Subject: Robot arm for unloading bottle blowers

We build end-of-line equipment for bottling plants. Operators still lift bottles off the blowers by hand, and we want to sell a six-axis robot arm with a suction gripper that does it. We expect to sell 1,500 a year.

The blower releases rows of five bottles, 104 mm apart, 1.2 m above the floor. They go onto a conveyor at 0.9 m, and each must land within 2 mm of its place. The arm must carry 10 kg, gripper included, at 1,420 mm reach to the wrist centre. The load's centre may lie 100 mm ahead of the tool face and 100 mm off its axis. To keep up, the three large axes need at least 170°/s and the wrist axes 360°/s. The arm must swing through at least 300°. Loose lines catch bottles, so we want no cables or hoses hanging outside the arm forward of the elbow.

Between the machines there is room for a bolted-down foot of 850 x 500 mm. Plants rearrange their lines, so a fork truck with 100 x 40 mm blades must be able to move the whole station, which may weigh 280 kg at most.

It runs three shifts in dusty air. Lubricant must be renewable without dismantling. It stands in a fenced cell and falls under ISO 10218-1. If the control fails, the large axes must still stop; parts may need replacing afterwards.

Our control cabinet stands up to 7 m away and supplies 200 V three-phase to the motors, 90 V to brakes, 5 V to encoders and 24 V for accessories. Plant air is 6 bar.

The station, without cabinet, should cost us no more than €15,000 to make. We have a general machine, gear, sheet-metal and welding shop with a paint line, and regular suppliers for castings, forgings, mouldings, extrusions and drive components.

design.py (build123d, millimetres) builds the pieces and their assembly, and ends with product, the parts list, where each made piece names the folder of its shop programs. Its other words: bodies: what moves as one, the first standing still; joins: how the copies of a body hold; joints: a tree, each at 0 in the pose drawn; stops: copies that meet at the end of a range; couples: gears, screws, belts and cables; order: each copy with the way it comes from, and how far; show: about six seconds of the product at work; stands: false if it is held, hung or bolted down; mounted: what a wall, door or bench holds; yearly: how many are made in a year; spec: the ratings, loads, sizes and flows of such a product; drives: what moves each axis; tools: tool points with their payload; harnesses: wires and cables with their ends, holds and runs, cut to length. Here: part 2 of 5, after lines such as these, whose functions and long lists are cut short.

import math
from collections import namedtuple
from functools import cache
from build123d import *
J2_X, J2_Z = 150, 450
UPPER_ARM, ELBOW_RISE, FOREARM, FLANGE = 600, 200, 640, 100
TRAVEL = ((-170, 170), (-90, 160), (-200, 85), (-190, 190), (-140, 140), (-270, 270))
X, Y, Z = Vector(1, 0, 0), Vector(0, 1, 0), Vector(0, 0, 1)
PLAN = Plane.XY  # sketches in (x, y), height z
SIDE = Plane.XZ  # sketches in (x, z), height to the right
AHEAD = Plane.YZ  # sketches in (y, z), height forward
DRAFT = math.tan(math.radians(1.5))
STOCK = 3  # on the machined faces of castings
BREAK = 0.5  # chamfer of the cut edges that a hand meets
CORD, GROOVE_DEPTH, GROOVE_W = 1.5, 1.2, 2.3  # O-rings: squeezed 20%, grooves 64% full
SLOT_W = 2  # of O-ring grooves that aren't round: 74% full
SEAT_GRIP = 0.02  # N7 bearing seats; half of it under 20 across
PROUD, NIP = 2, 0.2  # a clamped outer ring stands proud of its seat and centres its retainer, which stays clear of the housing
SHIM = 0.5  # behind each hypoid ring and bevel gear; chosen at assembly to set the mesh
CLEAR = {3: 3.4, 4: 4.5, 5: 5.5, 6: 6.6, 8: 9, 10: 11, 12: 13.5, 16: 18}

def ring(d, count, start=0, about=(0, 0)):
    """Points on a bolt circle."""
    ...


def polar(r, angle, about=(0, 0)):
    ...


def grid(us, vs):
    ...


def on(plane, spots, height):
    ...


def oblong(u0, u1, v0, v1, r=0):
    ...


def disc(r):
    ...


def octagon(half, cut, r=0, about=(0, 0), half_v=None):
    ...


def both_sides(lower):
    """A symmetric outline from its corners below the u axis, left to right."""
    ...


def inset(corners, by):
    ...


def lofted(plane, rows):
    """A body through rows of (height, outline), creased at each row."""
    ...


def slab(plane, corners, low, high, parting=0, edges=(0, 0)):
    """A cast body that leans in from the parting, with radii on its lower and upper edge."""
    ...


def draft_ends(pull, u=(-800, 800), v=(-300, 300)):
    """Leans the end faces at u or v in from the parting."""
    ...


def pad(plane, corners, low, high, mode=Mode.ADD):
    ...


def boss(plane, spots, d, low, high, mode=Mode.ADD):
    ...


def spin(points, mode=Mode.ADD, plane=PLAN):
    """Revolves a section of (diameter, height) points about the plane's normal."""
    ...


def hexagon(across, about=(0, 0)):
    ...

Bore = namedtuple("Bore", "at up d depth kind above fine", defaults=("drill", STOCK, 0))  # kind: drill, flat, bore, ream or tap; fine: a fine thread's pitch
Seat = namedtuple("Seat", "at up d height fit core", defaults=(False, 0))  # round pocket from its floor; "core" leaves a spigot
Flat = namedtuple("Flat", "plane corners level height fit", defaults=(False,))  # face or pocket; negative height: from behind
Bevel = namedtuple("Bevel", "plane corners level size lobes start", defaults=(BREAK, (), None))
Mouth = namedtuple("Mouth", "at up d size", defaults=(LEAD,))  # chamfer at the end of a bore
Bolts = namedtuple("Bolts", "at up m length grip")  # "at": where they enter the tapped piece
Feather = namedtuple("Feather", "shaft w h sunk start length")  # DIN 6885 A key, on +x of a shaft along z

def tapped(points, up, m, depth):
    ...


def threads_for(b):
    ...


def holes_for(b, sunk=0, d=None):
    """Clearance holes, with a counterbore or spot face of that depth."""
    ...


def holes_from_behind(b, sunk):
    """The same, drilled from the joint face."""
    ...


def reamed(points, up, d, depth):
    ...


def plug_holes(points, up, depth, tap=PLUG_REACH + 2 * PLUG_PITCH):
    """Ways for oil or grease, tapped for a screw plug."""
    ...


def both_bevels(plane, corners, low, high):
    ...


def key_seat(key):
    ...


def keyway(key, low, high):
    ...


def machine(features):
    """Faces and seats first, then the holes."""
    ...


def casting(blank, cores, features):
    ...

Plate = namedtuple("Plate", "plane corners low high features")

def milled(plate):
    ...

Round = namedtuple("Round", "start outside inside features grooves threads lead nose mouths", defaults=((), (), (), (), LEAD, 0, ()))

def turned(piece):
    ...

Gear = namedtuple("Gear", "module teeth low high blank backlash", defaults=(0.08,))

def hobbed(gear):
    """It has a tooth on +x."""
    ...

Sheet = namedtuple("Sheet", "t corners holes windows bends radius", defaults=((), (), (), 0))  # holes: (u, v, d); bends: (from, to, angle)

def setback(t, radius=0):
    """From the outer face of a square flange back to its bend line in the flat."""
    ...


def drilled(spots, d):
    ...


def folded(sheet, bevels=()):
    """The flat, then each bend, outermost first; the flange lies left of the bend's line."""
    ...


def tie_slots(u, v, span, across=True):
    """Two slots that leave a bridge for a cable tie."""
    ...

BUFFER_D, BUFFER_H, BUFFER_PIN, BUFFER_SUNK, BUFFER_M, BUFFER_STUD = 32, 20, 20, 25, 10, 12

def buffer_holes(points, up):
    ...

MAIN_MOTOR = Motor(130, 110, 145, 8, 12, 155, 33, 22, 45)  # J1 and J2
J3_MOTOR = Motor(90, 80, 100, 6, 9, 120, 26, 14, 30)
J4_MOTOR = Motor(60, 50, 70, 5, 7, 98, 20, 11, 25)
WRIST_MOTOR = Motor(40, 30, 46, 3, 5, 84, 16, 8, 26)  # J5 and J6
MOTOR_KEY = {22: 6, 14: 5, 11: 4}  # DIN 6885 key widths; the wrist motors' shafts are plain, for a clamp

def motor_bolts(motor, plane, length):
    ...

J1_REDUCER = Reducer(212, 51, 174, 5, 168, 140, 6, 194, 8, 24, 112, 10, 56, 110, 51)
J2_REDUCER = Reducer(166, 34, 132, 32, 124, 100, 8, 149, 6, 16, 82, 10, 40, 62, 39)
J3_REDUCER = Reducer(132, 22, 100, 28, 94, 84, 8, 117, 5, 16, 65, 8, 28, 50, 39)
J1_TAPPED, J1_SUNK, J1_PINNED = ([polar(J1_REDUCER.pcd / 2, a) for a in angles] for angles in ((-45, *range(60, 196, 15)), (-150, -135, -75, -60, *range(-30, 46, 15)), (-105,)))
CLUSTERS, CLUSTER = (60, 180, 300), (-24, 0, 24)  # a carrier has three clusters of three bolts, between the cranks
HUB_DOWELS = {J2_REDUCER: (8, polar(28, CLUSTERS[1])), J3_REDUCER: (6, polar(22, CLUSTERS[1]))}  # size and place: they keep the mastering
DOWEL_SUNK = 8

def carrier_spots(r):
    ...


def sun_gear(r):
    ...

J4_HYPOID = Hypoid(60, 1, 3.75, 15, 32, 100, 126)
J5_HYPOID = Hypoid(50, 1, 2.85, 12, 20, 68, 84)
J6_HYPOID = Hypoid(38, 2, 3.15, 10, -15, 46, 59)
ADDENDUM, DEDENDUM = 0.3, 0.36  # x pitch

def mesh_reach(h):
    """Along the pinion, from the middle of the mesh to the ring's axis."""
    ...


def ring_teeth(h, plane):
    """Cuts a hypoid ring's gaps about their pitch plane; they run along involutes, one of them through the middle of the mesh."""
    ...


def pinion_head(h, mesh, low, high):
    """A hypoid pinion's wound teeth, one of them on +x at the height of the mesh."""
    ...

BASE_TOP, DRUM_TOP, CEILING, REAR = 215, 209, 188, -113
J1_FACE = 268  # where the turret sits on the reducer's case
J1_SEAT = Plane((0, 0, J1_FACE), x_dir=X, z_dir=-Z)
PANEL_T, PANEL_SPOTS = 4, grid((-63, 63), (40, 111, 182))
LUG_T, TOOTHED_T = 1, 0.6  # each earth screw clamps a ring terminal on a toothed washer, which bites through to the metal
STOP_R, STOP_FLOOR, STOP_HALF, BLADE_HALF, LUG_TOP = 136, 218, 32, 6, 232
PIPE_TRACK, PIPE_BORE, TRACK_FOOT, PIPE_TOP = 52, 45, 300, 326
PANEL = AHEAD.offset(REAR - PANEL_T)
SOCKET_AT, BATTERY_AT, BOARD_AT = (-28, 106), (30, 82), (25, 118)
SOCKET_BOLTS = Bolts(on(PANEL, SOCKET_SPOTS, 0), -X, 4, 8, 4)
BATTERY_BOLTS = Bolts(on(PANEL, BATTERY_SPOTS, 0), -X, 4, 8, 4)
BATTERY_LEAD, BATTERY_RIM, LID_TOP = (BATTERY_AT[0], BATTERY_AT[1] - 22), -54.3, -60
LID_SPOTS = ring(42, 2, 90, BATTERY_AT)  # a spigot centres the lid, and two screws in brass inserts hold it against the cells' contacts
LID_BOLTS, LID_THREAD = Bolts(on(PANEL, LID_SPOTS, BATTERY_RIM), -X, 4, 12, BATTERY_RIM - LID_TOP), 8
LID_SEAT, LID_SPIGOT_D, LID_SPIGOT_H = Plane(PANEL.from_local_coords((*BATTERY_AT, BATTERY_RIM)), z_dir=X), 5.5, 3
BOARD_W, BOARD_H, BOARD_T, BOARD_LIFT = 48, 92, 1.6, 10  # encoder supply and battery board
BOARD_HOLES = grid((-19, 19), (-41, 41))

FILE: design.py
STANDOFF_SPOTS = [(BOARD_AT[0] + u, BOARD_AT[1] + v) for u, v in BOARD_HOLES]
BOARD_BOLTS = Bolts(on(PANEL, STANDOFF_SPOTS, BOARD_LIFT), X, 3, 6, BOARD_T)
CONNECTOR_PANEL = Sheet(PANEL_T, oblong(-71, 71, 32, 190, 6), drilled(PANEL_SPOTS, CLEAR[5]) + drilled([BATTERY_LEAD], 11),
                        [oblong(SOCKET_AT[0] - 17.5, SOCKET_AT[0] + 17.5, SOCKET_AT[1] - 43, SOCKET_AT[1] + 43, 3)])
FRAME_EARTH_AT, STRAP_AT = (1, 52), (36, 140)  # earth screws: inside for the socket's frame, outside for the strap to the base
FRAME_EARTH_BOLT = Bolts(on(PANEL, [FRAME_EARTH_AT], PANEL_T), X, 5, 8, LUG_T + TOOTHED_T)
STRAP_BOLT = Bolts(on(PANEL, [STRAP_AT], 0), -X, 5, 8, LUG_T + TOOTHED_T)
PANEL_CUTS = [*tapped(SOCKET_BOLTS.at + BATTERY_BOLTS.at, -X, 4, PANEL_T + 2), *tapped(on(PANEL, [FRAME_EARTH_AT, STRAP_AT], 0), -X, 5, PANEL_T + 2),
              *reamed(on(PANEL, STANDOFF_SPOTS, 0), -X, 4.2, PANEL_T + 1)]


def make_connector_panel():
    with BuildPart() as part:
        add(PANEL * folded(CONNECTOR_PANEL))
        machine(PANEL_CUTS)
    return part.part


def make_encoder_board():
    with BuildPart() as part:
        pad(PLAN, oblong(-BOARD_W / 2, BOARD_W / 2, -BOARD_H / 2, BOARD_H / 2), 0, BOARD_T)
        boss(PLAN, BOARD_HOLES, 3.2, 0, BOARD_T, Mode.SUBTRACT)
    return part.part


def about(spot, half_u, half_v, r):
    return oblong(spot[0] - half_u, spot[0] + half_u, spot[1] - half_v, spot[1] + half_v, r)


SOCKET_PINS, PLUG_PINS, LATCH_Z, LATCH_PIN = REAR - 22, REAR - 48, 32, 9


def latch_pins(x):
    boss(SIDE, grid((x,), (SOCKET_AT[1] - LATCH_Z, SOCKET_AT[1] + LATCH_Z)), LATCH_PIN, -SOCKET_AT[0] - 26, -SOCKET_AT[0] + 26)


def make_plug_latch():
    """A stirrup over one end of the connector, hooked on the pins of socket and hood; its toggle is left off"""
    with BuildPart() as part:
        pad(SIDE, [(PLUG_PINS - 10, LATCH_Z - 6, 2), (SOCKET_PINS + 10, LATCH_Z - 6, 2), (SOCKET_PINS + 10, LATCH_Z + 10, 6), (PLUG_PINS + 14, 60, 3), (PLUG_PINS - 2, 60, 3), (PLUG_PINS - 10, LATCH_Z + 10, 6)], -24, 24)
        pad(AHEAD, oblong(-22, 22, 0, 54, 2), PLUG_PINS - 12, SOCKET_PINS + 12, Mode.SUBTRACT)
        for x in (SOCKET_PINS, PLUG_PINS):
            pad(SIDE, oblong(x - LATCH_PIN / 2, x + LATCH_PIN / 2, 0, LATCH_Z + LATCH_PIN / 2, LATCH_PIN / 2), -25, 25, Mode.SUBTRACT)
    return part.part


def make_main_socket():
    with BuildPart() as part:
        pad(PANEL, about(SOCKET_AT, 22, 57, 4), -4, 0)
        pad(PANEL, about(SOCKET_AT, 21.5, 46.5, 5), -32, -4)
        pad(PANEL, about(SOCKET_AT, 17, 42, 3), 0, 8)  # the insert
        latch_pins(SOCKET_PINS)
        pad(PANEL, about(SOCKET_AT, 17, 42, 3), -32, -20, Mode.SUBTRACT)
        machine(holes_for(SOCKET_BOLTS))
    return part.part


GLANDS, GLAND_END = grid((SOCKET_AT[0],), (SOCKET_AT[1] - 12, SOCKET_AT[1] + 24)), -124
GLAND_R, GLAND_BEND = 22, 55
GLAND_MOUTH = Pos(0, -GLAND_R, GLAND_END + 6) * Rot(-GLAND_BEND, 0, 0) * Pos(0, GLAND_R, 0)


def make_main_plug():
    with BuildPart() as part:
        add(lofted(PANEL, [(-108, about((SOCKET_AT[0], SOCKET_AT[1] + 6), 19, 36, 6)), (-58, about(SOCKET_AT, 21.5, 46.5, 5)), (-32, about(SOCKET_AT, 21.5, 46.5, 5))]))
        pad(PANEL, about(SOCKET_AT, 17, 42, 3), -32, -21)
        latch_pins(PLUG_PINS)
    return part.part


def make_plug_gland():
    with BuildPart() as part:
        pad(PLAN, hexagon(26), GLAND_END + 6, -108)
        revolve(Pos(0, 0, GLAND_END + 6) * Face(Wire.make_circle(10)), Axis((0, -GLAND_R, GLAND_END + 6), -X), GLAND_BEND)
    return part.part


CELL_SPOTS = ring(24, 4, 45, BATTERY_AT)


def make_battery_box():
    with BuildPart() as part:
        pad(PANEL, about(BATTERY_AT, 22, 41, 6), -4, 0)
        pad(PANEL, about(BATTERY_AT, 22, 28, 6), BATTERY_RIM, -4)
        boss(PANEL, CELL_SPOTS, 14.8, BATTERY_RIM, -4, Mode.SUBTRACT)
        boss(PANEL, LID_SPOTS, LID_BOLTS.m, BATTERY_RIM, BATTERY_RIM + LID_THREAD, Mode.SUBTRACT)
        boss(LID_SEAT, [(0, 0)], LID_SPIGOT_D + 0.2, 0, LID_SPIGOT_H + 1, Mode.SUBTRACT)
        boss(PANEL, [BATTERY_LEAD], 10, 0, 5)
        machine(holes_for(BATTERY_BOLTS))
    return part.part


def make_battery_lid():
    with BuildPart() as part:
        add(lofted(PANEL, [(LID_TOP, about(BATTERY_AT, 20, 26, 4)), (LID_TOP + 2, about(BATTERY_AT, 22, 28, 6)), (BATTERY_RIM, about(BATTERY_AT, 22, 28, 6))]))
        spin([(0, 0), (LID_SPIGOT_D, 0), (LID_SPIGOT_D, LID_SPIGOT_H - 1), (LID_SPIGOT_D - 2, LID_SPIGOT_H), (0, LID_SPIGOT_H)], plane=LID_SEAT)
        machine(holes_for(LID_BOLTS))
    return part.part


# ================================================================ turret, link 1
DECK = 318  # the top of the turret's disc
J1_MODULE, J1_WHEEL, J1_PINION_TEETH, J1_MOTOR_ANGLE, J1_MOTOR_Z = 1.5, 108, 32, 105, 360  # gearing
J1_MOTOR_AT = polar(J1_MODULE * (J1_WHEEL + J1_PINION_TEETH) / 2, J1_MOTOR_ANGLE)
J1_MOTOR_FACE = Plane((*J1_MOTOR_AT, J1_MOTOR_Z), x_dir=(*polar(1, J1_MOTOR_ANGLE + 90), 0), z_dir=-Z)
J1_MOTOR_BOLTS = motor_bolts(MAIN_MOTOR, J1_MOTOR_FACE, 25)
TURRET_BOLTS = Bolts(on(J1_SEAT, J1_TAPPED, 0), Z, 8, 50, 36)
TURRET_UNDER_BOLTS = Bolts(on(J1_SEAT, J1_SUNK, 0), -Z, 8, 55, J1_REDUCER.flange - 9)
TURRET_DOWEL, J1_BUFFER = on(J1_SEAT, J1_PINNED, 0), Vector(-STOP_R, 0, J1_FACE)
# The pilot centres the J1 reducer, and a diamond pin only clocks it: its relieved sides face toward the axis and away from it
TURRET_PIN = Plane(TURRET_DOWEL[0] + Z * DOWEL_SUNK, x_dir=TURRET_DOWEL[0] - J1_SEAT.origin, z_dir=-Z)
WHEEL_Z = 283
WHEEL_BOLTS = Bolts(on(PLAN, ring(82, 6), WHEEL_Z), Z, 5, 12, 6.5)
CHEEK = 66  # the reducer's seat, right of the J1 axis
J2_SEAT = Plane((J2_X, -CHEEK, J2_Z), x_dir=X, z_dir=-Y)
J2_CASE_BOLTS = Bolts(on(J2_SEAT, ring(J2_REDUCER.pcd, J2_REDUCER.bolts), 0), -Y, 6, 40, J2_REDUCER.flange - 7)
J2_MOTOR_FACE = Plane((J2_X, -26, J2_Z), x_dir=-Z, z_dir=-Y)
J2_MOTOR_BOLTS = motor_bolts(MAIN_MOTOR, J2_MOTOR_FACE, 25)
J2_STOP_R, J2_STOP_ANGLES = 105, (TRAVEL[1][0] - 28, TRAVEL[1][1] + 28)
J2_BUFFER_SPOTS, J2_BUFFER_LIFT = [polar(J2_STOP_R, 90 - a) for a in J2_STOP_ANGLES], 9  # on bosses, close under the arm's dog
J2_BUFFERS, J2_BOSS_R = on(J2_SEAT, J2_BUFFER_SPOTS, J2_BUFFER_LIFT), 23
CHEEK_SCREW = Bolts([Vector(174, 3 - CHEEK, 352)], -Y, 8, 12, 0)  # blanks a thread for the user's equipment
EYE_AT, ZERO_PAD = Vector(172, -34, 538), Vector(30, -116, 280)  # the eye lifts the 42 kg turret at assembly; the whole robot travels by its fork pockets
J1_PLUGS, J2_PLUG = on(PLAN, [(5, -72), (-72, 4)], DECK - 2), Vector(135, -33, 538)  # old grease comes out here
HOOD_T, HOOD_SPOTS = 5, grid((-56,), (-58, -30))
HOOD_BOLTS = Bolts(on(PLAN, HOOD_SPOTS, DECK - 2), Z, 6, 16, HOOD_T)
CHEEK_ROWS = [  # z, then x from and to, y from and to
    (J1_FACE - STOCK, 24, 100, -42, 50), (283, 25, 142, -58, 58), (392, 30, 238, -72, 16), (455, 36, 236, -70.5, -2), (515, 72, 234, -69, -4), (540, 100, 214, -68, -6)]
# Outlines at the parting: the ring, and what stands out of it
TURRET_R, TOWER_HALF = 116, 68
TOWER = [(*p, 18) for p in ring(2 * math.sqrt(2) * TOWER_HALF, 4, J1_MOTOR_ANGLE - 45, J1_MOTOR_AT)]
ZERO_LUG, BUFFER_LUG = about((ZERO_PAD.X, ZERO_PAD.Y + 8), 10, 10, 4), both_sides([(-STOP_R - 26, -26, 24), (-88, -42, 8)])
SOLE, *SOLE_LOBES = (inset(corners, STOCK * DRAFT) for corners in (disc(TURRET_R), TOWER, ZERO_LUG, BUFFER_LUG))

TURRET_CUTS = [
    Flat(PLAN, oblong(-180, 170, -160, 230, 32), J1_FACE, -5),
    Bevel(PLAN, SOLE, J1_FACE, -BREAK, SOLE_LOBES),
    Seat(Z * (J1_FACE + 6), -Z, J1_REDUCER.pilot, 6, True),
    Seat(Z * 297, -Z, 170, 24),
    Seat(Z * 307, -Z, 78 - SEAT_GRIP, 10, True),  # centre gear's bearing
    Seat(Z * 315, -Z, 68, 8, True),  # lip seal
    Seat(Z * (PIPE_TOP + 10), -Z, 56, PIPE_TOP + 14 - DECK),
    Flat(Plane(J1_MOTOR_FACE.origin, x_dir=J1_MOTOR_FACE.x_dir, z_dir=Z), oblong(-72, 72, -72, 72, 20), 0, 5),
    Bevel(PLAN, inset(TOWER, (J1_MOTOR_Z - J1_FACE + STOCK) * DRAFT), J1_MOTOR_Z),
    Seat(J1_MOTOR_FACE.origin - Z * 5, Z, MAIN_MOTOR.pilot, 5, True),
    Seat(Vector(*J1_MOTOR_AT, 280), Z, 58, 76),
    Flat(PLAN, oblong(-70, -27, -82, -8, 8), DECK - 2, 4),
    Seat(J2_SEAT.origin, -Y, J2_REDUCER.d + 4, J2_BUFFER_LIFT + STOCK + 1),
    Seat(J2_SEAT.origin + Y * (J2_REDUCER.depth + 4), -Y, J2_REDUCER.pilot, J2_REDUCER.depth + 4, True),
    Flat(J2_MOTOR_FACE, oblong(-67, 67, -67, 67, 12), 0, -4),
    Seat(J2_MOTOR_FACE.origin + Y, -Y, MAIN_MOTOR.pilot, 15, True), Mouth(J2_MOTOR_FACE.origin, Y, MAIN_MOTOR.pilot),  # in one set-up with the reducer's seat
    *holes_from_behind(TURRET_BOLTS, 18), *threads_for(J1_MOTOR_BOLTS), *threads_for(J2_CASE_BOLTS), *threads_for(J2_MOTOR_BOLTS), *threads_for(HOOD_BOLTS),
    *threads_for(TURRET_UNDER_BOLTS), *reamed(TURRET_DOWEL, -Z, 6, DOWEL_SUNK),
    *[Seat(p, -Y, 52, STOCK + 1) for p in J2_BUFFERS], *[Bevel(Plane(p, z_dir=-Y), disc(J2_BOSS_R + 0.2), 0) for p in J2_BUFFERS],
    *buffer_holes(J2_BUFFERS, -Y), *buffer_holes([J1_BUFFER], -Z),
    Bore(CHEEK_SCREW.at[0], -Y, 15, 0, "flat", 8), *threads_for(CHEEK_SCREW),
    *[Bore(p, Z, 15, 0, "flat") for p in (*J1_PLUGS, J2_PLUG)], *plug_holes(J1_PLUGS, Z, 22), *plug_holes([J2_PLUG], Z, 27),
    Bore(EYE_AT, Z, 24, 0, "flat", 4), *tapped([EYE_AT], Z, 8, 15),
    Bore(ZERO_PAD, -Y, 15, 0, "flat", 4), *tapped([ZERO_PAD], -Y, 6, 8),
]


@cache
def turret_blank():
    low = J1_FACE - STOCK
    with BuildPart() as part:
        add(lofted(PLAN, [(z, oblong(*box, 11)) for z, *box in CHEEK_ROWS]))
        fillet(part.edges().group_by(Axis.Z)[-1], 5)
        spin([(0, low), (2 * TURRET_R, low), (231, 280), (226, 284), (223, DECK - 8), (219, DECK - 2), (210, DECK), (0, DECK)])
        add(slab(PLAN, TOWER, low, J1_MOTOR_Z + STOCK, low))
        add(slab(PLAN, ZERO_LUG, low, ZERO_PAD.Z + 14, low, (0, 3)))
        add(slab(PLAN, BUFFER_LUG, low, DECK - 1, low, (0, 4)))
        for p in J2_BUFFERS:
            spin([(0, -20), (2 * J2_BOSS_R + 4, -20), (2 * J2_BOSS_R, STOCK), (0, STOCK)], plane=Plane(p, z_dir=-Y))
        add(slab(PLAN, oblong(226, 239, -69, -52, 3), J2_Z - 9, J2_Z + 9, J2_Z - 9))  # J2 zeroing pad
    return part.part


@cache
def turret_cores():
    with BuildPart() as gear_room:
        spin([(0, 260), (166, 260), (164, 294), (0, 294)])
        add(lofted(PLAN, [(z, oblong(*box, 10)) for z, *box in ((288, 44, 84, -28, 28), (304, 42, 140, -34, 38), (366, 44, 190, -31, 12))]))
        spin([(0, -52), (22, -52), (40, -38), (0, -38)], Mode.SUBTRACT, Plane(J2_BUFFERS[1], z_dir=-Y))  # keeps the buffer's hole blind
    with BuildPart() as tower_room:
        spin([(0, 312), (84, 312), (100, 320), (104, J1_MOTOR_Z + 5), (0, J1_MOTOR_Z + 5)], plane=Plane((*J1_MOTOR_AT, 0)))
    with BuildPart() as shoulder_room:
        spin([(0, 12), (126, 12), (126, -33), (104, -33), (104, -44), (0, -44)], plane=J2_SEAT)
        pad(J2_MOTOR_FACE, oblong(-68, 68, -68, 68, 12), -56, -STOCK)
    return [gear_room.part, tower_room.part, shoulder_room.part]


def make_turret():
    return casting(turret_blank(), turret_cores(), TURRET_CUTS)


def make_centre_sleeve():
    """The J1 reducer's hollow input gear."""
    sun = sun_gear(J1_REDUCER)
    with BuildPart() as part:
        spin([(54, 256), (60, 256), (60, 266), (65, 266), (65, 269), (sun, 269), (sun, 277.5), (96, 277.5), (96, WHEEL_Z), (65, WHEEL_Z), (65, 297), (60, 297), (60, 307), (54, 307)])
        boss(PLAN, ring(82, 6), 5, 277, WHEEL_Z, Mode.SUBTRACT)
    return part.part


CENTRE_GEAR = Gear(J1_MODULE, J1_WHEEL, WHEEL_Z, WHEEL_Z + 12,
                   Round(WHEEL_Z, [(J1_MODULE * (J1_WHEEL + 2), WHEEL_Z + 12)], [(65, WHEEL_Z + WHEEL_BOLTS.grip), (100, WHEEL_Z + 12)], holes_for(WHEEL_BOLTS)))
J1_PINION = Gear(J1_MODULE, J1_PINION_TEETH, 64, 78, Round(5, [(38, 64), (J1_MODULE * (J1_PINION_TEETH + 2), 78)], [(22, 48), (30, 78)]))
J1_KEY = Feather(MAIN_MOTOR.shaft, 6, 6, 3.5, 9, 33)  # comes with the motor


def make_centre_gear():
    return hobbed(CENTRE_GEAR)


def make_j1_pinion():
    with BuildPart() as part:
        add(hobbed(J1_PINION))
        keyway(J1_KEY, 5, 48)
    return part.part


# Leads the harness from the J1 pipe over to the shoulder loop
HOOD_X, HOOD_H = -30, 190
HOOD_FOLD = HOOD_X - setback(HOOD_T)
HOOD_BROW = HOOD_FOLD + HOOD_H - 2 * setback(HOOD_T)
CABLE_HOOD = Sheet(HOOD_T, [(-67, -76, 5), (HOOD_FOLD + 12, -76, 3), (HOOD_FOLD + 40, -100, 8), (HOOD_BROW + 52, -100, 8), (HOOD_BROW + 52, 22, 8), (HOOD_FOLD + 40, 22, 8), (HOOD_FOLD + 12, -14, 3), (-67, -14, 5)],
                   drilled(HOOD_SPOTS, CLEAR[6]) + drilled(ring(22, 2, -45, (HOOD_FOLD + 69, -80)), 8), [about((HOOD_FOLD + 101, v), 4, 3, 2) for v in (-12, 12)],
                   [((HOOD_BROW, 22), (HOOD_BROW, -100), -90), ((HOOD_FOLD, -14), (HOOD_FOLD, -76), 90)])


def make_cable_hood():
    return folded(CABLE_HOOD)


# ================================================================ upper arm, link 2
BOSS_R, HEAD_R, ARM_HALF = 86, 66, 48
BOSS_FACE, HEAD_FACE, COVER_FACE, POCKET_FLOOR = 102, 86, 198, 123  # right of the middle plane
J2_HUB = CHEEK + J2_REDUCER.flange + J2_REDUCER.proud
J2_CARRIER = Plane((0, -CHEEK, 0), x_dir=Z, z_dir=-Y)
HUB_PLATE_T = 5  # steel under the heads of the hub screws spreads their preload over the casting
J2_HUB_BOLTS = Bolts(on(J2_CARRIER, carrier_spots(J2_REDUCER), J2_HUB - CHEEK), -Y, J2_REDUCER.hub_m, 35, POCKET_FLOOR + HUB_PLATE_T - J2_HUB)
J2_DOWEL = on(J2_CARRIER, HUB_DOWELS[J2_REDUCER][1:], J2_HUB - CHEEK)
WASHER_PLATE = Sheet(HUB_PLATE_T, both_sides([(29, 0, 24), (20, -21, 6), (44, -34, 10), (57, 0, 50)]), drilled([polar(J2_REDUCER.hub_pcd / 2, a) for a in CLUSTER], CLEAR[J2_REDUCER.hub_m]))
J3_SEAT = Plane((0, -HEAD_FACE, UPPER_ARM), x_dir=X, z_dir=Y)
J3_CASE_BOLTS = Bolts(on(J3_SEAT, ring(J3_REDUCER.pcd, J3_REDUCER.bolts), 0), Y, 5, 25, J3_REDUCER.flange - 6)
GUARD_T = 3  # the sheet covers over the harness
ARM_COVER_SPOTS = grid((-29, 29), (214, 490))
ARM_COVER_BOLTS = Bolts(on(SIDE, ARM_COVER_SPOTS, COVER_FACE), -Y, 6, 12, GUARD_T)
ARM_PLUGS = [Vector(0, -135, UPPER_ARM), Vector(0, -POCKET_FLOOR, 0)]  # grease
ARM_CRANK = [(-99, -100, 0), (-99, 78, 60), (-122, 186, 80), (-108, 471, 60), (-83, 533, 25), (-83, 680, 0), (-134, 680, 0), (-143, 605, 90), (-201, 498, 25), (-201, 212, 60), (-145, -100, 0)]
ARM_TIES = (152, 182, 250, 458, 520)
J2_DOG_HALF, J3_DOG_HALF, J3_DOG_FACE = 28, 32, 64  # the dogs that meet the buffers

ARM_CUTS = [
    Seat(-Y * BOSS_FACE, Y, 176, 8),
    Seat(-Y * J2_HUB, Y, J2_REDUCER.hub, J2_HUB - BOSS_FACE, True),
    Flat(SIDE, oblong(-46, 46, 480, 552, 12), J3_DOG_FACE, -5),
    Seat(J3_SEAT.origin, Y, J3_REDUCER.d + 6, HEAD_FACE + 1 - J3_DOG_FACE),
    Seat(J3_SEAT.origin - Y * (J3_REDUCER.depth + 2), Y, J3_REDUCER.pilot, J3_REDUCER.depth + 2, True),
    Flat(SIDE, oblong(-62, 62, 170, 530, 20), COVER_FACE, 4),
    Seat(-Y * POCKET_FLOOR, -Y, 114, STOCK + 2), *holes_for(J2_HUB_BOLTS), *reamed(J2_DOWEL, Y, 8.02, 9),
    *threads_for(J3_CASE_BOLTS), *threads_for(ARM_COVER_BOLTS),
    Seat(ARM_PLUGS[0], -Y, 20, 6), *tapped(ARM_PLUGS, -Y, 10, 23),
]


@cache
def upper_arm_blank():
    with BuildPart() as part:
        with BuildSketch(SIDE.offset(60)):
            with BuildLine():
                hip, neck = polar(BOSS_R, 11), polar(HEAD_R, -9, (0, UPPER_ARM))
                ThreePointArc((-hip[0], hip[1]), (0, -BOSS_R), hip)
                ThreePointArc(neck, (0, UPPER_ARM + HEAD_R), (-neck[0], neck[1]))
                waist = hip[1] + (hip[0] - ARM_HALF) / math.tan(math.radians(11))
                throat = neck[1] - (neck[0] - ARM_HALF) / math.tan(math.radians(9))
                for s in (1, -1):
                    FilletPolyline((s * hip[0], hip[1]), (s * ARM_HALF, waist), (s * ARM_HALF, throat), (s * neck[0], neck[1]), radius=300)
            make_face()
        extrude(amount=160)
        add(slab(AHEAD, ARM_CRANK, -95, 95), mode=Mode.INTERSECT)
        fillet(sharp_edges(part.part), 8)
        add(slab(AHEAD, oblong(-112, -78, 89, 114, 5), -J2_DOG_HALF, J2_DOG_HALF, 0, (3, 3)))
        dog = [(-114, 462, 4), (STOCK - J3_DOG_FACE, 502, 6), (STOCK - J3_DOG_FACE, 538, 4), (-104, 538, 4)]
        add(slab(AHEAD, dog, -J3_DOG_HALF, J3_DOG_HALF, 0, (2, 2)))
        add(slab(AHEAD, oblong(-152, -112, 36, 58, 6), 0, 83, 0, (0, 3)))  # zeroing pad
    return part.part


def sharp_edges(body):
    """The edges at which two faces meet at more than 30 degrees."""
    normals = {}
    for face in body.faces():
        for edge in face.edges():
            normals.setdefault(edge, []).append(face.normal_at(edge @ 0.5))
    return [edge for edge, n in normals.items() if len(n) == 2 and n[0].get_angle(n[1]) > 30]


@cache
def upper_arm_cores():
    with BuildPart() as room:
        pocket = [(-74, -72, 66), (74, -72, 66), (62, 60, 40), (36, 104, 22), (-36, 104, 22), (-62, 60, 40)]
        add(slab(SIDE, pocket, POCKET_FLOOR + STOCK, 215, 215, (6, 0)))
        rows = ((84, 44, -150, -128), (125, 46, -146, -118), (200, 40, -161, -129), (465, 40, -161, -117), (505, 38, -150, -112))
        add(lofted(PLAN, [(z, oblong(-half, half, outer, inner, 9)) for z, half, outer, inner in rows]))
        pad(AHEAD, [(-215, 80, 0), (-146, 80, 0), (-169, 205, 60), (-169, 400, 6), (-150, 410, 6), (-150, 450, 6), (-169, 460, 6), (-166, 540, 0), (-215, 540, 0)], -20, 20)  # cable channel
        add(slab(SIDE, [(-30, 522, 16), (30, 522, 16), (54, 600, 60), (54, 690, 5), (-54, 690, 5), (-54, 600, 60)], 136, 215, 215))
    with BuildPart() as reducer_room:
        boss(J3_SEAT, [(0, 0)], J3_REDUCER.pilot - 2 * STOCK, 1 - J3_REDUCER.depth, STOCK + 1)
    return [room.part, reducer_room.part]


def make_upper_arm():
    return casting(upper_arm_blank(), upper_arm_cores(), ARM_CUTS)


def make_washer_plate():
    return folded(WASHER_PLATE)


ARM_COVER_EDGE = [(38, 128, 5), (38, 146, 4), (32, 154, 4), (32, 184, 4), (38, 192, 4), (38, 508, 3), (33, 514, 3), (33, 522, 3), (38, 528, 3), (38, 545, 5)]  # waisted at both ends
ARM_COVER = Sheet(GUARD_T, [*ARM_COVER_EDGE, *[(-u, v, r) for u, v, r in reversed(ARM_COVER_EDGE)]], drilled(ARM_COVER_SPOTS, CLEAR[6]) + drilled(grid((-29, 29), (138, 238, 466, 535)), 4),
                  [slot for z in ARM_TIES for slot in tie_slots(0, z, 28)], [((38, 200), (-38, 200), -7), ((-38, 502), (38, 502), 10)])
ARM_COVER_BEVELS = both_bevels(PLAN, ARM_COVER.corners, 0, GUARD_T)


def make_arm_cover():
    return folded(ARM_COVER, ARM_COVER_BEVELS)


# ================================================================ elbow, link 3
ELBOW_RIGHT, ELBOW_LEFT, ELBOW_TOP = 54, 30, 110
J3_CARRIER = Plane((0, -HEAD_FACE, 0), x_dir=X, z_dir=Y)
J3_HUB = HEAD_FACE - J3_REDUCER.flange - J3_REDUCER.proud
J3_WALL = 12

J3_HUB_BOLTS = Bolts(on(J3_CARRIER, carrier_spots(J3_REDUCER), HEAD_FACE - J3_HUB), Y, J3_REDUCER.hub_m, 30, J3_WALL + HUB_PLATE_T)
J3_DOWEL = on(J3_CARRIER, HUB_DOWELS[J3_REDUCER][1:], HEAD_FACE - J3_HUB)
WASHER_RING = Round(0, [(79, HUB_PLATE_T)], [(48, HUB_PLATE_T)], [Bore(p, -Z, CLEAR[J3_REDUCER.hub_m], HUB_PLATE_T + 1) for p in on(PLAN, carrier_spots(J3_REDUCER), 0)])
J3_MOTOR_FACE = Plane((0, ELBOW_LEFT, 0), x_dir=X, z_dir=-Y)
J3_MOTOR_BOLTS = motor_bolts(J3_MOTOR, J3_MOTOR_FACE, 20)
J4_AXIS = Plane((0, 0, ELBOW_RISE), x_dir=Y, z_dir=X)
CASE_HALF, CASE_CUT, CASE_TOP, CASE_REAR, CASE_NOSE = 80, 47, 78, 97, 184
CASE_SIDE = CASE_HALF - CASE_CUT
CASE_RIM = both_sides([(-CASE_HALF, -CASE_SIDE, 7), (-CASE_SIDE, -CASE_HALF, 7), (CASE_SIDE, -CASE_HALF, 7), (CASE_TOP, CASE_TOP - CASE_HALF - CASE_SIDE, 1)])  # the rear face, from the bottom up
NECK_LOW, NECK_HIGH = 77, 126  # the neck that carries the J4 gear case
J4_BEARING_X, J4_BEARING_W, J4_PINION_X = 151, 13, 122
J4_PAIR_Z, J4_PAIR_W = 16, 14  # the pinion's bearings, above the motor's face
J4_SHOULDER = J4_PAIR_Z + 2 * J4_PAIR_W
J4_FLOOR = J4_BEARING_X + PROUD
J4_RETAINER_BOLTS = Bolts(on(PLAN, ring(113, 12, 15), J4_FLOOR), -Z, 6, 16, 8)
J4_MOTOR_FACE = Plane((J4_PINION_X, J4_HYPOID.offset, NECK_LOW), x_dir=Y, z_dir=Z)
J4_MOTOR_BOLTS = motor_bolts(J4_MOTOR, PLAN, 16)
# The motor hangs on the pinion retainer. Its own four screws clamp the bearings' outer rings: its flange stays clear of the housing at any tolerance
RETAINER_T, RETAINER_GAP, RETAINER_ROOM, RETAINER_RING_Z = 10, 0.5, 41, 13.5
PINION_BOLTS = Bolts(on(PLAN, ring(J4_MOTOR.pcd, 4), RETAINER_T + RETAINER_GAP), -Z, 5, 25, RETAINER_T + RETAINER_GAP)
J4_COVER_OUTLINE, J4_COVER_FACE = octagon(71.5, 42, 7), CASE_REAR - 10
J4_COVER_BOLTS = Bolts(on(J4_AXIS, ring(143, 8, 22.5), CASE_REAR), -X, 5, 20, CASE_REAR - J4_COVER_FACE)
GUIDE_BOLTS = Bolts(on(PLAN, ring(88, 4, 45), J4_COVER_FACE), -Z, 4, 12, 5)
BOX_FACE = Plane((150, -ELBOW_RIGHT, -76), x_dir=X.rotate(Axis.Y, 6), z_dir=-Y)  # the box cover's lower front corner; it leans 6 degrees
BOX_SPOTS = [(-86, 19), (-59, 121)]  # a key reaches both past the J3 reducer
BOX_BOLTS = Bolts(on(BOX_FACE, BOX_SPOTS, 0), -Y, 5, 10, GUARD_T)
GUARD_FACE, GUARD_SPOTS = 80, grid((142,), (100, 122))
GUARD_BOLTS = Bolts(on(SIDE, GUARD_SPOTS, -GUARD_FACE), Y, 5, 10, GUARD_T)
SHELF_T, SHELF_SPOTS = 4, grid((12, 44), (-14,))
SHELF_BOLTS = Bolts(on(PLAN, SHELF_SPOTS, ELBOW_TOP), Z, 6, 12, SHELF_T)
J3_STOP_AT, PAD_FACE = polar(85, 32), ELBOW_RIGHT + 8
J3_BUFFER, PAD_THREAD = Vector(J3_STOP_AT[0], 2 - PAD_FACE, J3_STOP_AT[1]), Vector(72, -PAD_FACE, 21)  # on a drop-shaped pad, with a thread for the user's equipment
BUFFER_PAD = [(65, 11, 10), (79, 11, 10), (111, 67, 22), (33, 67, 22)]
J3_PLUG, J4_PLUG = Vector(28, 5, ELBOW_TOP), Vector(125, 0, ELBOW_RISE + CASE_TOP)  # J4 is drained with the elbow turned over
ELBOW_BODY = [(-60, -24, 52), (-26, -58, 52), (36, -58, 45), (72, -30, 34), (79, NECK_LOW - STOCK, 9), (162, NECK_LOW - STOCK, 8), (170, 150, 10), (104, 150, 8),
              (101, NECK_HIGH, 4), (84, NECK_HIGH, 14), (66, 113, 20), (-8, 113, 20), (-60, 34, 40)]


def shifted(bolts, plane):
    """Bolts that were laid out in a plane's own frame, in the frame round it."""
    return bolts._replace(at=[plane.from_local_coords(p) for p in bolts.at], up=plane.from_local_coords(bolts.up) - plane.origin)


ELBOW_CUTS = [
    Flat(SIDE, oblong(-90, 190, -90, 128, 20), PAD_FACE, 5), Bevel(SIDE, inset(BUFFER_PAD, PAD_FACE * DRAFT), PAD_FACE),
    Seat(-Y * J3_HUB, -Y, J3_REDUCER.hub, PAD_FACE - J3_HUB, True),
    Seat(-Y * 38, -Y, 30, 19),
    Flat(J3_MOTOR_FACE, oblong(-50, 50, -50, 50, 12), 0, -5),
    Seat(Y * 10, Y, J3_MOTOR.pilot, ELBOW_LEFT - 10, True),
    Seat(Y * (J3_WALL - J3_HUB), Y, 79.5, 6),  # washer ring
    Flat(J4_AXIS, oblong(-100, 100, -73, 100, 20), CASE_REAR, -5),
    Bevel(Plane(J4_AXIS.origin, x_dir=Z, z_dir=X), CASE_RIM, CASE_REAR, -BREAK, start=-68),
    Seat(J4_AXIS.origin + X * J4_FLOOR, -X, 132, J4_FLOOR - CASE_REAR, True),  # gear room
    Seat(J4_AXIS.origin + X * (J4_BEARING_X + J4_BEARING_W), -X, 100, J4_BEARING_W - PROUD, True),  # crossed-roller bearing
    Seat(J4_AXIS.origin + X * CASE_NOSE, X, 130, 5),
    Seat(J4_AXIS.origin + X * 175, X, 95, CASE_NOSE - 175, True),  # lip seal
    Seat(J4_AXIS.origin + X * 162, X, 91, 14),
    Seat(J4_MOTOR_FACE.origin - Z * STOCK, -Z, 2 * RETAINER_ROOM, 35),
    Flat(J4_MOTOR_FACE, [(-RETAINER_ROOM, -56, 12), (56, -56, 12), (56, RETAINER_ROOM, 12), (-RETAINER_ROOM, RETAINER_ROOM, RETAINER_ROOM)], PINION_BOLTS.grip, -PINION_BOLTS.grip - STOCK - 1),
    Seat(J4_MOTOR_FACE.origin + Z * J4_SHOULDER, -Z, 47, J4_SHOULDER - PINION_BOLTS.grip, True),  # pinion bearings
    Seat(J4_MOTOR_FACE.origin + Z * (J4_SHOULDER + 4), -Z, 38, 4), Bore(J4_MOTOR_FACE.origin + Z * (J4_SHOULDER + 4), -Z, 20, 26),
    Flat(PLAN, oblong(-30, 66, -70, 50, 12), ELBOW_TOP, 5),
    Flat(PLAN, oblong(80, 170, -60, 60, 12), ELBOW_RISE + CASE_TOP, 5),
    Flat(SIDE, oblong(116, 176, 74, 160, 12), -GUARD_FACE, -5),
    *holes_for(J3_HUB_BOLTS), *reamed(J3_DOWEL, -Y, 6.02, J3_WALL + 1), *threads_for(J3_MOTOR_BOLTS), *threads_for(J4_COVER_BOLTS),
    *threads_for(shifted(J4_RETAINER_BOLTS, J4_AXIS)), *threads_for(BOX_BOLTS), *threads_for(GUARD_BOLTS), *threads_for(SHELF_BOLTS),
    Seat(J3_BUFFER, -Y, BUFFER_D + 2, 3), *buffer_holes([J3_BUFFER], -Y), *tapped([PAD_THREAD], -Y, 6, 10),
    *plug_holes([J3_PLUG], Z, 20), *plug_holes([J4_PLUG], Z, 16),
]
PINION_THREADS = threads_for(shifted(PINION_BOLTS, J4_MOTOR_FACE))


def case_section(half, cut):
    """The J4 gear case's octagon, ridged at the parting."""
    corners = octagon(half, cut, 7)
    return [*corners[:3], (0, half + 1, 0), *corners[3:7], (0, -half - 1, 0), corners[7]]


@cache
def elbow_blank():
    with BuildPart() as part:
        add(lofted(J4_AXIS, [(x, case_section(half, cut)) for x, half, cut in ((CASE_REAR - 5, CASE_HALF, CASE_CUT), (145, CASE_HALF, CASE_CUT), (176, 65, 40), (CASE_NOSE + 5, 54, 32))]))
        draft_ends(SIDE, (CASE_REAR - 4, CASE_NOSE + STOCK))
        add(slab(SIDE, ELBOW_BODY, -ELBOW_LEFT - STOCK, ELBOW_RIGHT - 1, 0, (5, 5)))
        spin([(0, 40), (108, 40), (106, PAD_FACE + STOCK), (0, PAD_FACE + STOCK)], plane=SIDE)
        add(slab(SIDE, BUFFER_PAD, 0, PAD_FACE + STOCK))
        add(slab(SIDE, [(34, -57, 6), (74.5, -57, 10), (72, -12, 6), (34, -30, 6)], 0, ELBOW_RIGHT))  # ear and lug for the box cover
        add(slab(SIDE, oblong(66, 114, 40, 84, 9), 0, ELBOW_RIGHT))
        add(slab(SIDE, oblong(130, 156, 88, 152, 10), -GUARD_FACE - STOCK, -10, 0))
        foot = NECK_LOW + PINION_BOLTS.grip - STOCK
        pinion_boss = [(77, foot, 6), (165, foot, 6), (165, 118, 10), (144, 140, 10), (144, 168, 8), (101, 168, 8), (101, NECK_HIGH - 1, 3), (77, NECK_HIGH - 1, 16)]
        add(slab(SIDE, pinion_boss, -75, 0, 0, (3, 0)))  # it runs up into the gear case, and shuts the pinion's passage all round
        add(slab(SIDE, oblong(160, 181, 131, 150, 4), -14, 14, 0, (2, 2)))  # J4 zeroing pad
    return part.part


@cache
def elbow_cores():
    with BuildPart() as gear_room:
        spin([(0, 87), (126, 87), (126, J4_FLOOR - STOCK), (86, J4_FLOOR - STOCK), (86, 195), (0, 195)], plane=J4_AXIS)
    with BuildPart() as grease_room:
        room = [(-51, -20, 42), (-22, -49, 42), (33, -49, 36), (62, -26, 25), (72, 94, 12), (-4, 94, 14), (-51, 30, 32)]
        add(slab(SIDE, room, -12, 40, 0, (6, 6)))
        pad(SIDE, oblong(J3_BUFFER.X - 22, 100, J3_BUFFER.Z - 22, J3_BUFFER.Z + 22, 21), 8, 44, Mode.SUBTRACT)  # keeps the buffer's hole blind
        boss(SIDE, [(0, 0)], 74, -40, 0)
        boss(SIDE, [(0, 0)], 24, 0, 72)
    return [gear_room.part, grease_room.part]


def make_elbow_housing():
    return casting(elbow_blank(), elbow_cores(), ELBOW_CUTS + PINION_THREADS)


J4_COVER = Plate(J4_AXIS, J4_COVER_OUTLINE, J4_COVER_FACE, CASE_REAR + 4, [
    Seat(J4_AXIS.origin + X * CASE_REAR, X, 200, 4, True, 131.8),
    Seat(J4_AXIS.origin + X * (CASE_REAR - 4), X, 72, 8, True),  # lip seal
    Seat(J4_AXIS.origin + X * (CASE_REAR - 11), X, 62, 8),
    *both_bevels(J4_AXIS, J4_COVER_OUTLINE, J4_COVER_FACE, CASE_REAR), *holes_for(J4_COVER_BOLTS), *threads_for(shifted(GUIDE_BOLTS, J4_AXIS))])

# The hollow J4 shaft and what it carries; z runs forward along the forearm.
# Its nut clamps ring gear, shim and the crossed roller's inner ring against the shoulder
J4_NUT_Z, J4_END = 126, 189
J4_KEY = Feather(70, 8, 7, 4, 129, 20)
FOREARM_BOLTS = Bolts(on(PLAN, ring(66, 8), J4_END), Z, 5, 20, 10)
J4_SHAFT = Round(CASE_REAR - 6, [(60, 112), (65, J4_NUT_Z + 1), (70, J4_BEARING_X + J4_BEARING_W), (80, J4_END)], [(52, J4_END)], [key_seat(J4_KEY), *threads_for(FOREARM_BOLTS)],
                 grooves=[(62, J4_NUT_Z - 1, 4)], threads=[(65, 2, 112, J4_NUT_Z - 3)])
J4_RETAINER = Round(J4_FLOOR - J4_RETAINER_BOLTS.grip, [(126, J4_FLOOR - NIP)], [(91, J4_BEARING_X), (100, J4_FLOOR - NIP)], holes_for(J4_RETAINER_BOLTS))
GUIDE_PIPE = Round(CASE_REAR - 15, [(99, J4_COVER_FACE), (61.9, CASE_REAR - 8), (50, 202)], [(45, 202)], holes_for(GUIDE_BOLTS), mouths=(4, 1.5))  # lines the J4 shaft for the harness
PINION_RETAINER = Round(0, [(2 * RETAINER_ROOM - 2, RETAINER_T), (46.97, J4_PAIR_Z)], [(J4_MOTOR.pilot, 4), (38, J4_PAIR_Z)],
                        holes_for(PINION_BOLTS) + tapped(J4_MOTOR_BOLTS.at, -Z, J4_MOTOR.m, RETAINER_T + 2), grooves=[(47 - 2 * GROOVE_DEPTH, RETAINER_RING_Z, SLOT_W)])


def make_j4_cover():
    return milled(J4_COVER)


def make_j4_shaft():
    return turned(J4_SHAFT)


def make_j4_retainer():
    return turned(J4_RETAINER)


def make_guide_pipe():
    return turned(GUIDE_PIPE)


def make_pinion_retainer():
    return turned(PINION_RETAINER)


def make_washer_ring():
    return turned(WASHER_RING)


def make_j4_ring_gear():
    h, back = J4_HYPOID, J4_BEARING_X - SHIM
    level = J4_PINION_X + h.d / 2
    tips = level - ADDENDUM * h.pitch
    with BuildPart() as part:
        spin([(70, J4_NUT_Z), (84, J4_NUT_Z), (84, 132), (h.inner, 132), (h.inner, tips), (h.outer, tips), (h.outer, 138), (98, 138), (86, 144), (86, back - 1), (79, back), (70, back)])
        ring_teeth(h, Plane(Z * level, x_dir=Y, z_dir=-Z))
        keyway(J4_KEY, J4_NUT_Z, back)
    return part.part


def make_j4_pinion():
    shoulder, key = J4_SHOULDER, MOTOR_KEY[J4_MOTOR.shaft]
    with BuildPart() as part:
        spin([(J4_MOTOR.shaft, 5.5), (19, 5.5), (20, 6), (20, shoulder), (26, shoulder), (26, shoulder + 2), (18, shoulder + 4), (18, 62), (16, 64), (0, 64),
              (0, J4_MOTOR.reach + 1), (J4_MOTOR.shaft, J4_MOTOR.reach + 1)])
        pad(PLAN, oblong(0, J4_MOTOR.shaft / 2 + 0.45 * key, -key / 2, key / 2), 5, J4_MOTOR.reach, Mode.SUBTRACT)
        add(pinion_head(J4_HYPOID, ELBOW_RISE - NECK_LOW - mesh_reach(J4_HYPOID), 64, 84))
    return part.part


BOX_FOLD, BOX_WIDE = 1 - setback(GUARD_T), 130 - 2 * setback(GUARD_T)
BOX_COVER = Sheet(GUARD_T, [(-70, 4, 6), (BOX_FOLD + 6, 4, 1), (BOX_FOLD + 6, -66, 4), (BOX_FOLD + BOX_WIDE - 6, -66, 4), (BOX_FOLD + BOX_WIDE - 6, 4, 1), (BOX_FOLD + BOX_WIDE + 14, 4, 4),
                      (BOX_FOLD + BOX_WIDE + 14, 136, 4), (-12, 136, 2), (-12, 204, 8), (-56, 204, 8), (-56, 136, 4), (-65, 128, 4), (-65, 100, 20), (-96, 14, 7)],
                  drilled(BOX_SPOTS, CLEAR[5]), tie_slots(-34, 180, 24, False) + tie_slots(100, 116, 20, False),
                  [((BOX_FOLD + BOX_WIDE - 6, -1), (BOX_FOLD + 6, -1), -90), ((BOX_FOLD + BOX_WIDE, 136), (BOX_FOLD + BOX_WIDE, 4), -90),
                   ((-56, 146), (-12, 146), 22), ((BOX_FOLD, 136), (BOX_FOLD, 4), -90)])
GUARD_FOLD, GUARD_WIDE = 196 - setback(GUARD_T), 48 - 2 * setback(GUARD_T)
CABLE_GUARD = Sheet(GUARD_T, [(132, 84, 5), (GUARD_FOLD + 5, 84, 1), (GUARD_FOLD + 5, 50, 4), (GUARD_FOLD + GUARD_WIDE - 5, 50, 4), (GUARD_FOLD + GUARD_WIDE - 5, 84, 1),
                        (GUARD_FOLD + GUARD_WIDE + 36, 84, 5), (GUARD_FOLD + GUARD_WIDE + 36, 152, 5), (132, 152, 5)], drilled(GUARD_SPOTS, CLEAR[5]), tie_slots(164, 112, 16),
                    [((GUARD_FOLD + GUARD_WIDE - 5, 79), (GUARD_FOLD + 5, 79), -90), *[((u, 152), (u, 84), -90) for u in (GUARD_FOLD + GUARD_WIDE, GUARD_FOLD)]])
SHELF_Y = -43  # outer face of the valve bracket's upright
REAR_STAY_X, REAR_STAY_Z = -36, 189  # on it, a second wrist stay ties the harness on the J4 axis, where its twist begins
REAR_STAY_BOLTS = Bolts(on(SIDE, grid((REAR_STAY_X - 12, REAR_STAY_X + 12), (REAR_STAY_Z - 12,)), -SHELF_Y - SHELF_T), -Y, 4, 8, SHELF_T)
SHELF_FOLD = SHELF_Y + setback(SHELF_T)
VALVE_SPOTS = grid((-38, 18), (194,))
VALVE_BOLTS = Bolts(on(SIDE, VALVE_SPOTS, -SHELF_Y), -Y, 4, 45, 41)
VALVE_OUTLETS = [Vector(x, SHELF_Y - 20, 246) for x in (-12, 4, 20)]
VALVE_SOCKET = Vector(22, SHELF_Y - 22, 176)
VALVE_INLETS = [Vector(47, SHELF_Y - 28, z) for z in (196, 212)]


def shelf_flat(z):
    """Where a height on the valve bracket's upright lies in its flat."""
    return SHELF_FOLD + setback(SHELF_T) - (z - ELBOW_TOP)


VALVE_BRACKET = Sheet(SHELF_T, [(-56, shelf_flat(228), 6), (54, shelf_flat(228), 6), (58, shelf_flat(135), 10), (58, -2, 6), (-2, -2, 6), (-2, shelf_flat(135), 10), (-56, shelf_flat(152), 8)],
                      drilled(SHELF_SPOTS, CLEAR[6]) + drilled([(p.X, shelf_flat(p.Z)) for p in REAR_STAY_BOLTS.at], CLEAR[4]), tie_slots(44, shelf_flat(212), 12, False),
                      [((58, SHELF_FOLD), (-2, SHELF_FOLD), 90)])
VALVE_BRACKET_CUTS = tapped([p - Z * ELBOW_TOP for p in VALVE_BOLTS.at], -Y, 4, SHELF_T + 2)


def make_box_cover():
    return folded(BOX_COVER)


def make_cable_guard():
    return folded(CABLE_GUARD)


def make_valve_bracket():
    with BuildPart() as part:
        add(folded(VALVE_BRACKET))
        machine(VALVE_BRACKET_CUTS)
    return part.part


def make_valve_block():
    with BuildPart() as part:
        pad(SIDE, [(-55, 182, 3), (35, 182, 3), (35, 236, 3), (-28, 236, 3), (-55, 214, 3)], -SHELF_Y, VALVE_BOLTS.grip - SHELF_Y)
        boss(PLAN, [(p.X, p.Y) for p in VALVE_OUTLETS], 11, 236, VALVE_OUTLETS[0].Z)
        boss(AHEAD, [(p.Y, p.Z) for p in VALVE_INLETS], 14, 35, VALVE_INLETS[0].X)
        boss(PLAN, [(VALVE_SOCKET.X, VALVE_SOCKET.Y)], 9, VALVE_SOCKET.Z, 182)
        machine(holes_for(VALVE_BOLTS))
    return part.part


# ================================================================ forearm and wrist beam, link 4
SEAM, FLANK, ARM_TOP, SIDE_SEAT, SEAT_FACE, J5_FACE = 340, 99, 53, 92, 87, 52
KNEE, FACET_IN = 26, (0.7, 12)  # where the flank's facets begin, and how far their two ends lie in
COLLAR_END = 425  # of the beam's collar round the conduit

# Six long screws draw the beam's collar against the forearm's flange; the bulkhead is its pilot, and a dowel clocks it
SEAM_PCD, BULKHEAD_T = 90, 15
SEAM_BOLTS = Bolts(on(AHEAD, [polar(SEAM_PCD / 2, s * a) for a in (30, 72, 108) for s in (1, -1)], SEAM), X, 6, 100, COLLAR_END - SEAM)
SEAM_DOWEL = on(AHEAD, [(SEAM_PCD / 2, 0)], SEAM)
BULKHEAD_OUTLINE = both_sides([(-94, -27, 12), (-85, -48.5, 4.5), (-24.5, -48.5, 4.5)])
BULKHEAD_BOLTS = Bolts(on(AHEAD, grid((-71, -50.5, -30), (-44.5, 44.5)), SEAM), -X, 4, 25, BULKHEAD_T)
BULKHEAD_DOWELS = on(AHEAD, [(-40, 44.5), (-61, -44.5)], SEAM)
FLANK_X = SEAM - 8
FLANK_BOLT = Bolts([Vector(FLANK_X, BULKHEAD_OUTLINE[0][0], 0)], -Y, 5, 12, 4)  # these three tie the flank to the bulkhead
FACETS = [Plane((FLANK_X, sum(FACET_IN) / 2 - FLANK, s * (KNEE + ARM_TOP) / 2), z_dir=(0, KNEE - ARM_TOP, s * (FACET_IN[1] - FACET_IN[0]))) for s in (1, -1)]
FACET_WALL, SPOT_FACE = 3.6, 1
FACET_BOLTS = [Bolts(on(facet, [(0, 0)], -FACET_WALL), facet.z_dir, 5, 12, FACET_WALL - SPOT_FACE) for facet in FACETS]

# Wrist drive, in (y, z). Both motors stand dry behind the bulkhead. Ahead of it the beam is one oil bath:
# two drive shafts with their teeth cut on them, two keyed spur gears of module 1, the hypoid pinions and their ring gears.
SMALL_TEETH, LARGE_TEETH, SPUR_BACKLASH, MOTOR_Z = 18, 32, 0.05, 20.5
SPUR_CENTRES = (SMALL_TEETH + LARGE_TEETH) / 2
PINIONS_AT = J5_PINION_AT, J6_PINION_AT = (-70, J5_HYPOID.offset), (-71.5, J6_HYPOID.offset)
MOTORS_AT = [(y + math.sqrt(SPUR_CENTRES ** 2 - (MOTOR_Z - abs(z)) ** 2), math.copysign(MOTOR_Z, z)) for y, z in PINIONS_AT]
J5_MOTOR_FACE, J6_MOTOR_FACE = (Plane((SEAM - BULKHEAD_T, *spot), x_dir=Y, z_dir=X) for spot in MOTORS_AT)
WRIST_MOTOR_BOLTS = [motor_bolts(WRIST_MOTOR, face, 12) for face in (J5_MOTOR_FACE, J6_MOTOR_FACE)]
COUPLING_X, COUPLING_L, TUNNEL_END = SEAM + 1, 24, 470
SPUR_X, SPUR_W = TUNNEL_END - 21, 8
COUPLING_BOLTS = Bolts(on(SIDE, grid((7,), (5, COUPLING_L - 5)), 0.5), Y, 3, 10, 3)
PAIR_X, PAIR_W, NEEDLE_X, NEEDLE_W, TIP_BEARING_X = TUNNEL_END - PROUD, 10, 571, 16, TUNNEL_END + 2
PINION_SHOULDER, NEEDLE_MOUTH, PASSAGE_STEP = PAIR_X + 2 * PAIR_W, NEEDLE_X - 1, NEEDLE_X + NEEDLE_W + 8
PINION_TAIL, SPUR_KEY = SPUR_X - 6, Feather(12, 4, 4, 2.5, SPUR_X + 3, 14)  # the tail's nut clamps gear and inner rings against the shoulder

# One plate clamps the outer rings of both pinions' bearings against the floors of their seats
PINION_GAP = Vector(0, *J5_PINION_AT) - Vector(0, *J6_PINION_AT)
CLAMP_FACE, CLAMP_T = Plane(Vector(PAIR_X, *J6_PINION_AT) + PINION_GAP / 2, x_dir=PINION_GAP, z_dir=-X), 5
CLAMP_SPOTS = grid((0,), (-12.5, 12.5))
CLAMP_BOLTS = Bolts(on(CLAMP_FACE, CLAMP_SPOTS, -PROUD), -X, 5, 20, CLAMP_T + PROUD)
BEARING_CLAMP = Sheet(CLAMP_T, both_sides([(-33.5, -13.5, 15.5), (0, -19, 20), (33.5, -13.5, 15.5)]), drilled(CLAMP_SPOTS, CLEAR[5]) + drilled(ring(round(PINION_GAP.length), 2), 25))

# The tunnel's mouth, round the couplings, and its end, behind the clamp, are milled. Where it stays as cored, it stands 4 off all that turns
TUNNEL_MOUTH = [(-88.5, -33.5, 17), (-32, -33.5, 11), (-32, 37, 11), (-88.5, 37, 19)]
TUNNEL = [(-93, -36.5, 22), (-31, -36.5, 11), (-31, 41.5, 11), (-93, 41.5, 21.5)]
WINDOW_X, WINDOW_HALF, MOUTH_END, TUNNEL_STOCK = 364, 31, 370, 2
WINDOW = oblong(WINDOW_X, TUNNEL_END - TUNNEL_STOCK, -WINDOW_HALF, WINDOW_HALF, 2)
BULKHEAD_SEAL, WINDOW_SEAL = inset(TUNNEL_MOUTH, -3), oblong(WINDOW_X - 4, TUNNEL_END + 4, -WINDOW_HALF - 4, WINDOW_HALF + 4, 7)
TUNNEL_PLUG_X = TUNNEL_END - 12
TUNNEL_PLUGS = on(SIDE, grid((TUNNEL_PLUG_X,), (-30, 30)), 24.5)  # fill and drain

J5_AXIS = Plane((FOREARM, 0, 0), x_dir=X, z_dir=-Y)
J5_BEARING_Z, THIN_BEARING_W = J5_FACE - PROUD, 8
J5_SHOULDER, J5_SHOULDER_T = J5_BEARING_Z + THIN_BEARING_W, 4  # the retainer clamps the outer ring against it
SIDE_COVER_OUTLINE = oblong(345, 498, -42, 42, 6)
SIDE_COVER_BOLTS = Bolts(on(SIDE, grid((352, 491), (-36, 36)), SIDE_SEAT), -Y, 4, 10, 4)
GEAR_COVER_OUTLINE = both_sides([(568, -22, 14), (604, -52, 16), (662, -55.5, 20), (697, -24, 20)])
GASKET_T, GASKET_GAP = 0.5, 0.4  # free, and squeezed
GEAR_COVER_SPOTS = [(x, s * z) for x, z in ((592, 32), (607, 42), (660, 46), (687, 19)) for s in (1, -1)]
GEAR_COVER_BOLTS = Bolts(on(SIDE, GEAR_COVER_SPOTS, SEAT_FACE), -Y, 4, 10, 3)
GEAR_COVER_FACE = SEAT_FACE + GASKET_GAP + 7
OIL_PLUGS = on(J5_AXIS, [polar(38, a) for a in (46, 0, -46, 174)], GEAR_COVER_FACE - 0.8)
SIGHT_GLASS = on(J5_AXIS, [polar(32, 98)], GEAR_COVER_FACE)
CONDUIT_SCREW = Bolts([Vector(410, 45.2, 0)], Y, 6, 25, 0)  # its tip stands between two collars of the conduit, 0.7 off the floor
RETAINER_SEAL = 86
RETAINER_BOLTS = Bolts(on(PLAN, ring(99, 8), J5_FACE), -Z, 4, 12, 4)


def arm_section(right, left, half, cut):
    """Across the forearm: a faceted right flank, and left corners cut by "cut"; ridged at the parting."""
    return both_sides([(-right, 0, 0), (FACET_IN[0] - right, -KNEE, 20), (FACET_IN[1] - right, -half, 7), (left - cut, -half, cut * 0.8), (left - 3.5, cut - half, cut * 0.8), (left, 0, 0)])


WRIST_STAY_X, WRIST_STAY_Y, WRIST_STAY_Z, WRIST_TIE_Y = 296, 46, -10, 10  # its middle, the forearm's left wall, its underside and its tie
WRIST_STAY_BOLTS = Bolts(on(SIDE, grid((WRIST_STAY_X - 12, WRIST_STAY_X + 12), (2,)), -WRIST_STAY_Y), Y, 4, 8, 4)
WRIST_STAY_FOLD = WRIST_STAY_Y - setback(4)
WRIST_STAY = Sheet(4, oblong(WRIST_STAY_X - 20, WRIST_STAY_X + 20, WRIST_TIE_Y - 14, WRIST_STAY_FOLD + 16, 3), (), tie_slots(WRIST_STAY_X, WRIST_TIE_Y, 12, False),
                   [((WRIST_STAY_X - 20, WRIST_STAY_FOLD), (WRIST_STAY_X + 20, WRIST_STAY_FOLD), 90)])
WRIST_STAY_CUTS = tapped([p - Z * WRIST_STAY_Z for p in WRIST_STAY_BOLTS.at], Y, 4, 6)

FOREARM_CUTS = [
    Flat(AHEAD, oblong(-120, 80, -80, 80, 25), J4_END - 3, -5),
    Seat(X * J4_END, -X, 80.05, 3, True),
    Seat(X * 203, -X, 54, 15),
    Flat(AHEAD, oblong(-120, 80, -80, 80, 25), SEAM, 5),
    Flat(AHEAD, inset(BULKHEAD_OUTLINE, -0.05), SEAM - BULKHEAD_T - 7, BULKHEAD_T + 8, True),
    *[Bore(p, -X, CLEAR[5], 13) for p in shifted(FOREARM_BOLTS, AHEAD).at],
    *[Bore(p + X * FOREARM_BOLTS.grip, X, 11, 0, "flat", 4) for p in shifted(FOREARM_BOLTS, AHEAD).at],
    *tapped(SEAM_BOLTS.at, X, SEAM_BOLTS.m, 17), *reamed(SEAM_DOWEL, X, 6, 8), *holes_for(FLANK_BOLT, 3), *holes_for(WRIST_STAY_BOLTS, 5),
    *tapped(on(PLAN, grid((233, 310), (-49, -14)), -ARM_TOP), -Z, 6, 10), *tapped(on(PLAN, [(210, -70)], -ARM_TOP), -Z, 5, 6),  # for the user's equipment
]
FACET_HOLES = [h for bolts in FACET_BOLTS for h in holes_for(bolts, STOCK)]


@cache
def forearm_blank():
    with BuildPart() as part:
        rows = ((J4_END - 7, 82, 52, 50, 26), (205, 94, 53, 52, 26), (232, FLANK, 53, ARM_TOP, 26), (SEAM + 5, FLANK, 53, ARM_TOP, 26))
        add(lofted(AHEAD, [(x, arm_section(*sizes)) for x, *sizes in rows]))
        draft_ends(PLAN, (J4_END - 3 - STOCK, SEAM + STOCK))
    return part.part


@cache
def forearm_cores():
    section = both_sides([(8 - FLANK, -46, 22), (WRIST_STAY_Y, -46, 37)])
    with BuildPart() as room:
        add(lofted(AHEAD, [(201, inset(section, 5)), (232, section), (SEAM - 21, section)]))
        boss(AHEAD, [(0, 0)], 48, 178, 202)
        boss(AHEAD, [(0, 0)], 78, SEAM - 22, SEAM + 8)
        for mouth in (inset(BULKHEAD_OUTLINE, STOCK), oblong(-40, -10, -35.5, 35.5, 4)):
            pad(AHEAD, mouth, SEAM - 22, SEAM + 8)
    return [room.part]


def make_forearm():
    return casting(forearm_blank(), forearm_cores(), FOREARM_CUTS + FACET_HOLES)


def make_wrist_stay():
    with BuildPart() as part:
        add(folded(WRIST_STAY))
        machine(WRIST_STAY_CUTS)
    return part.part
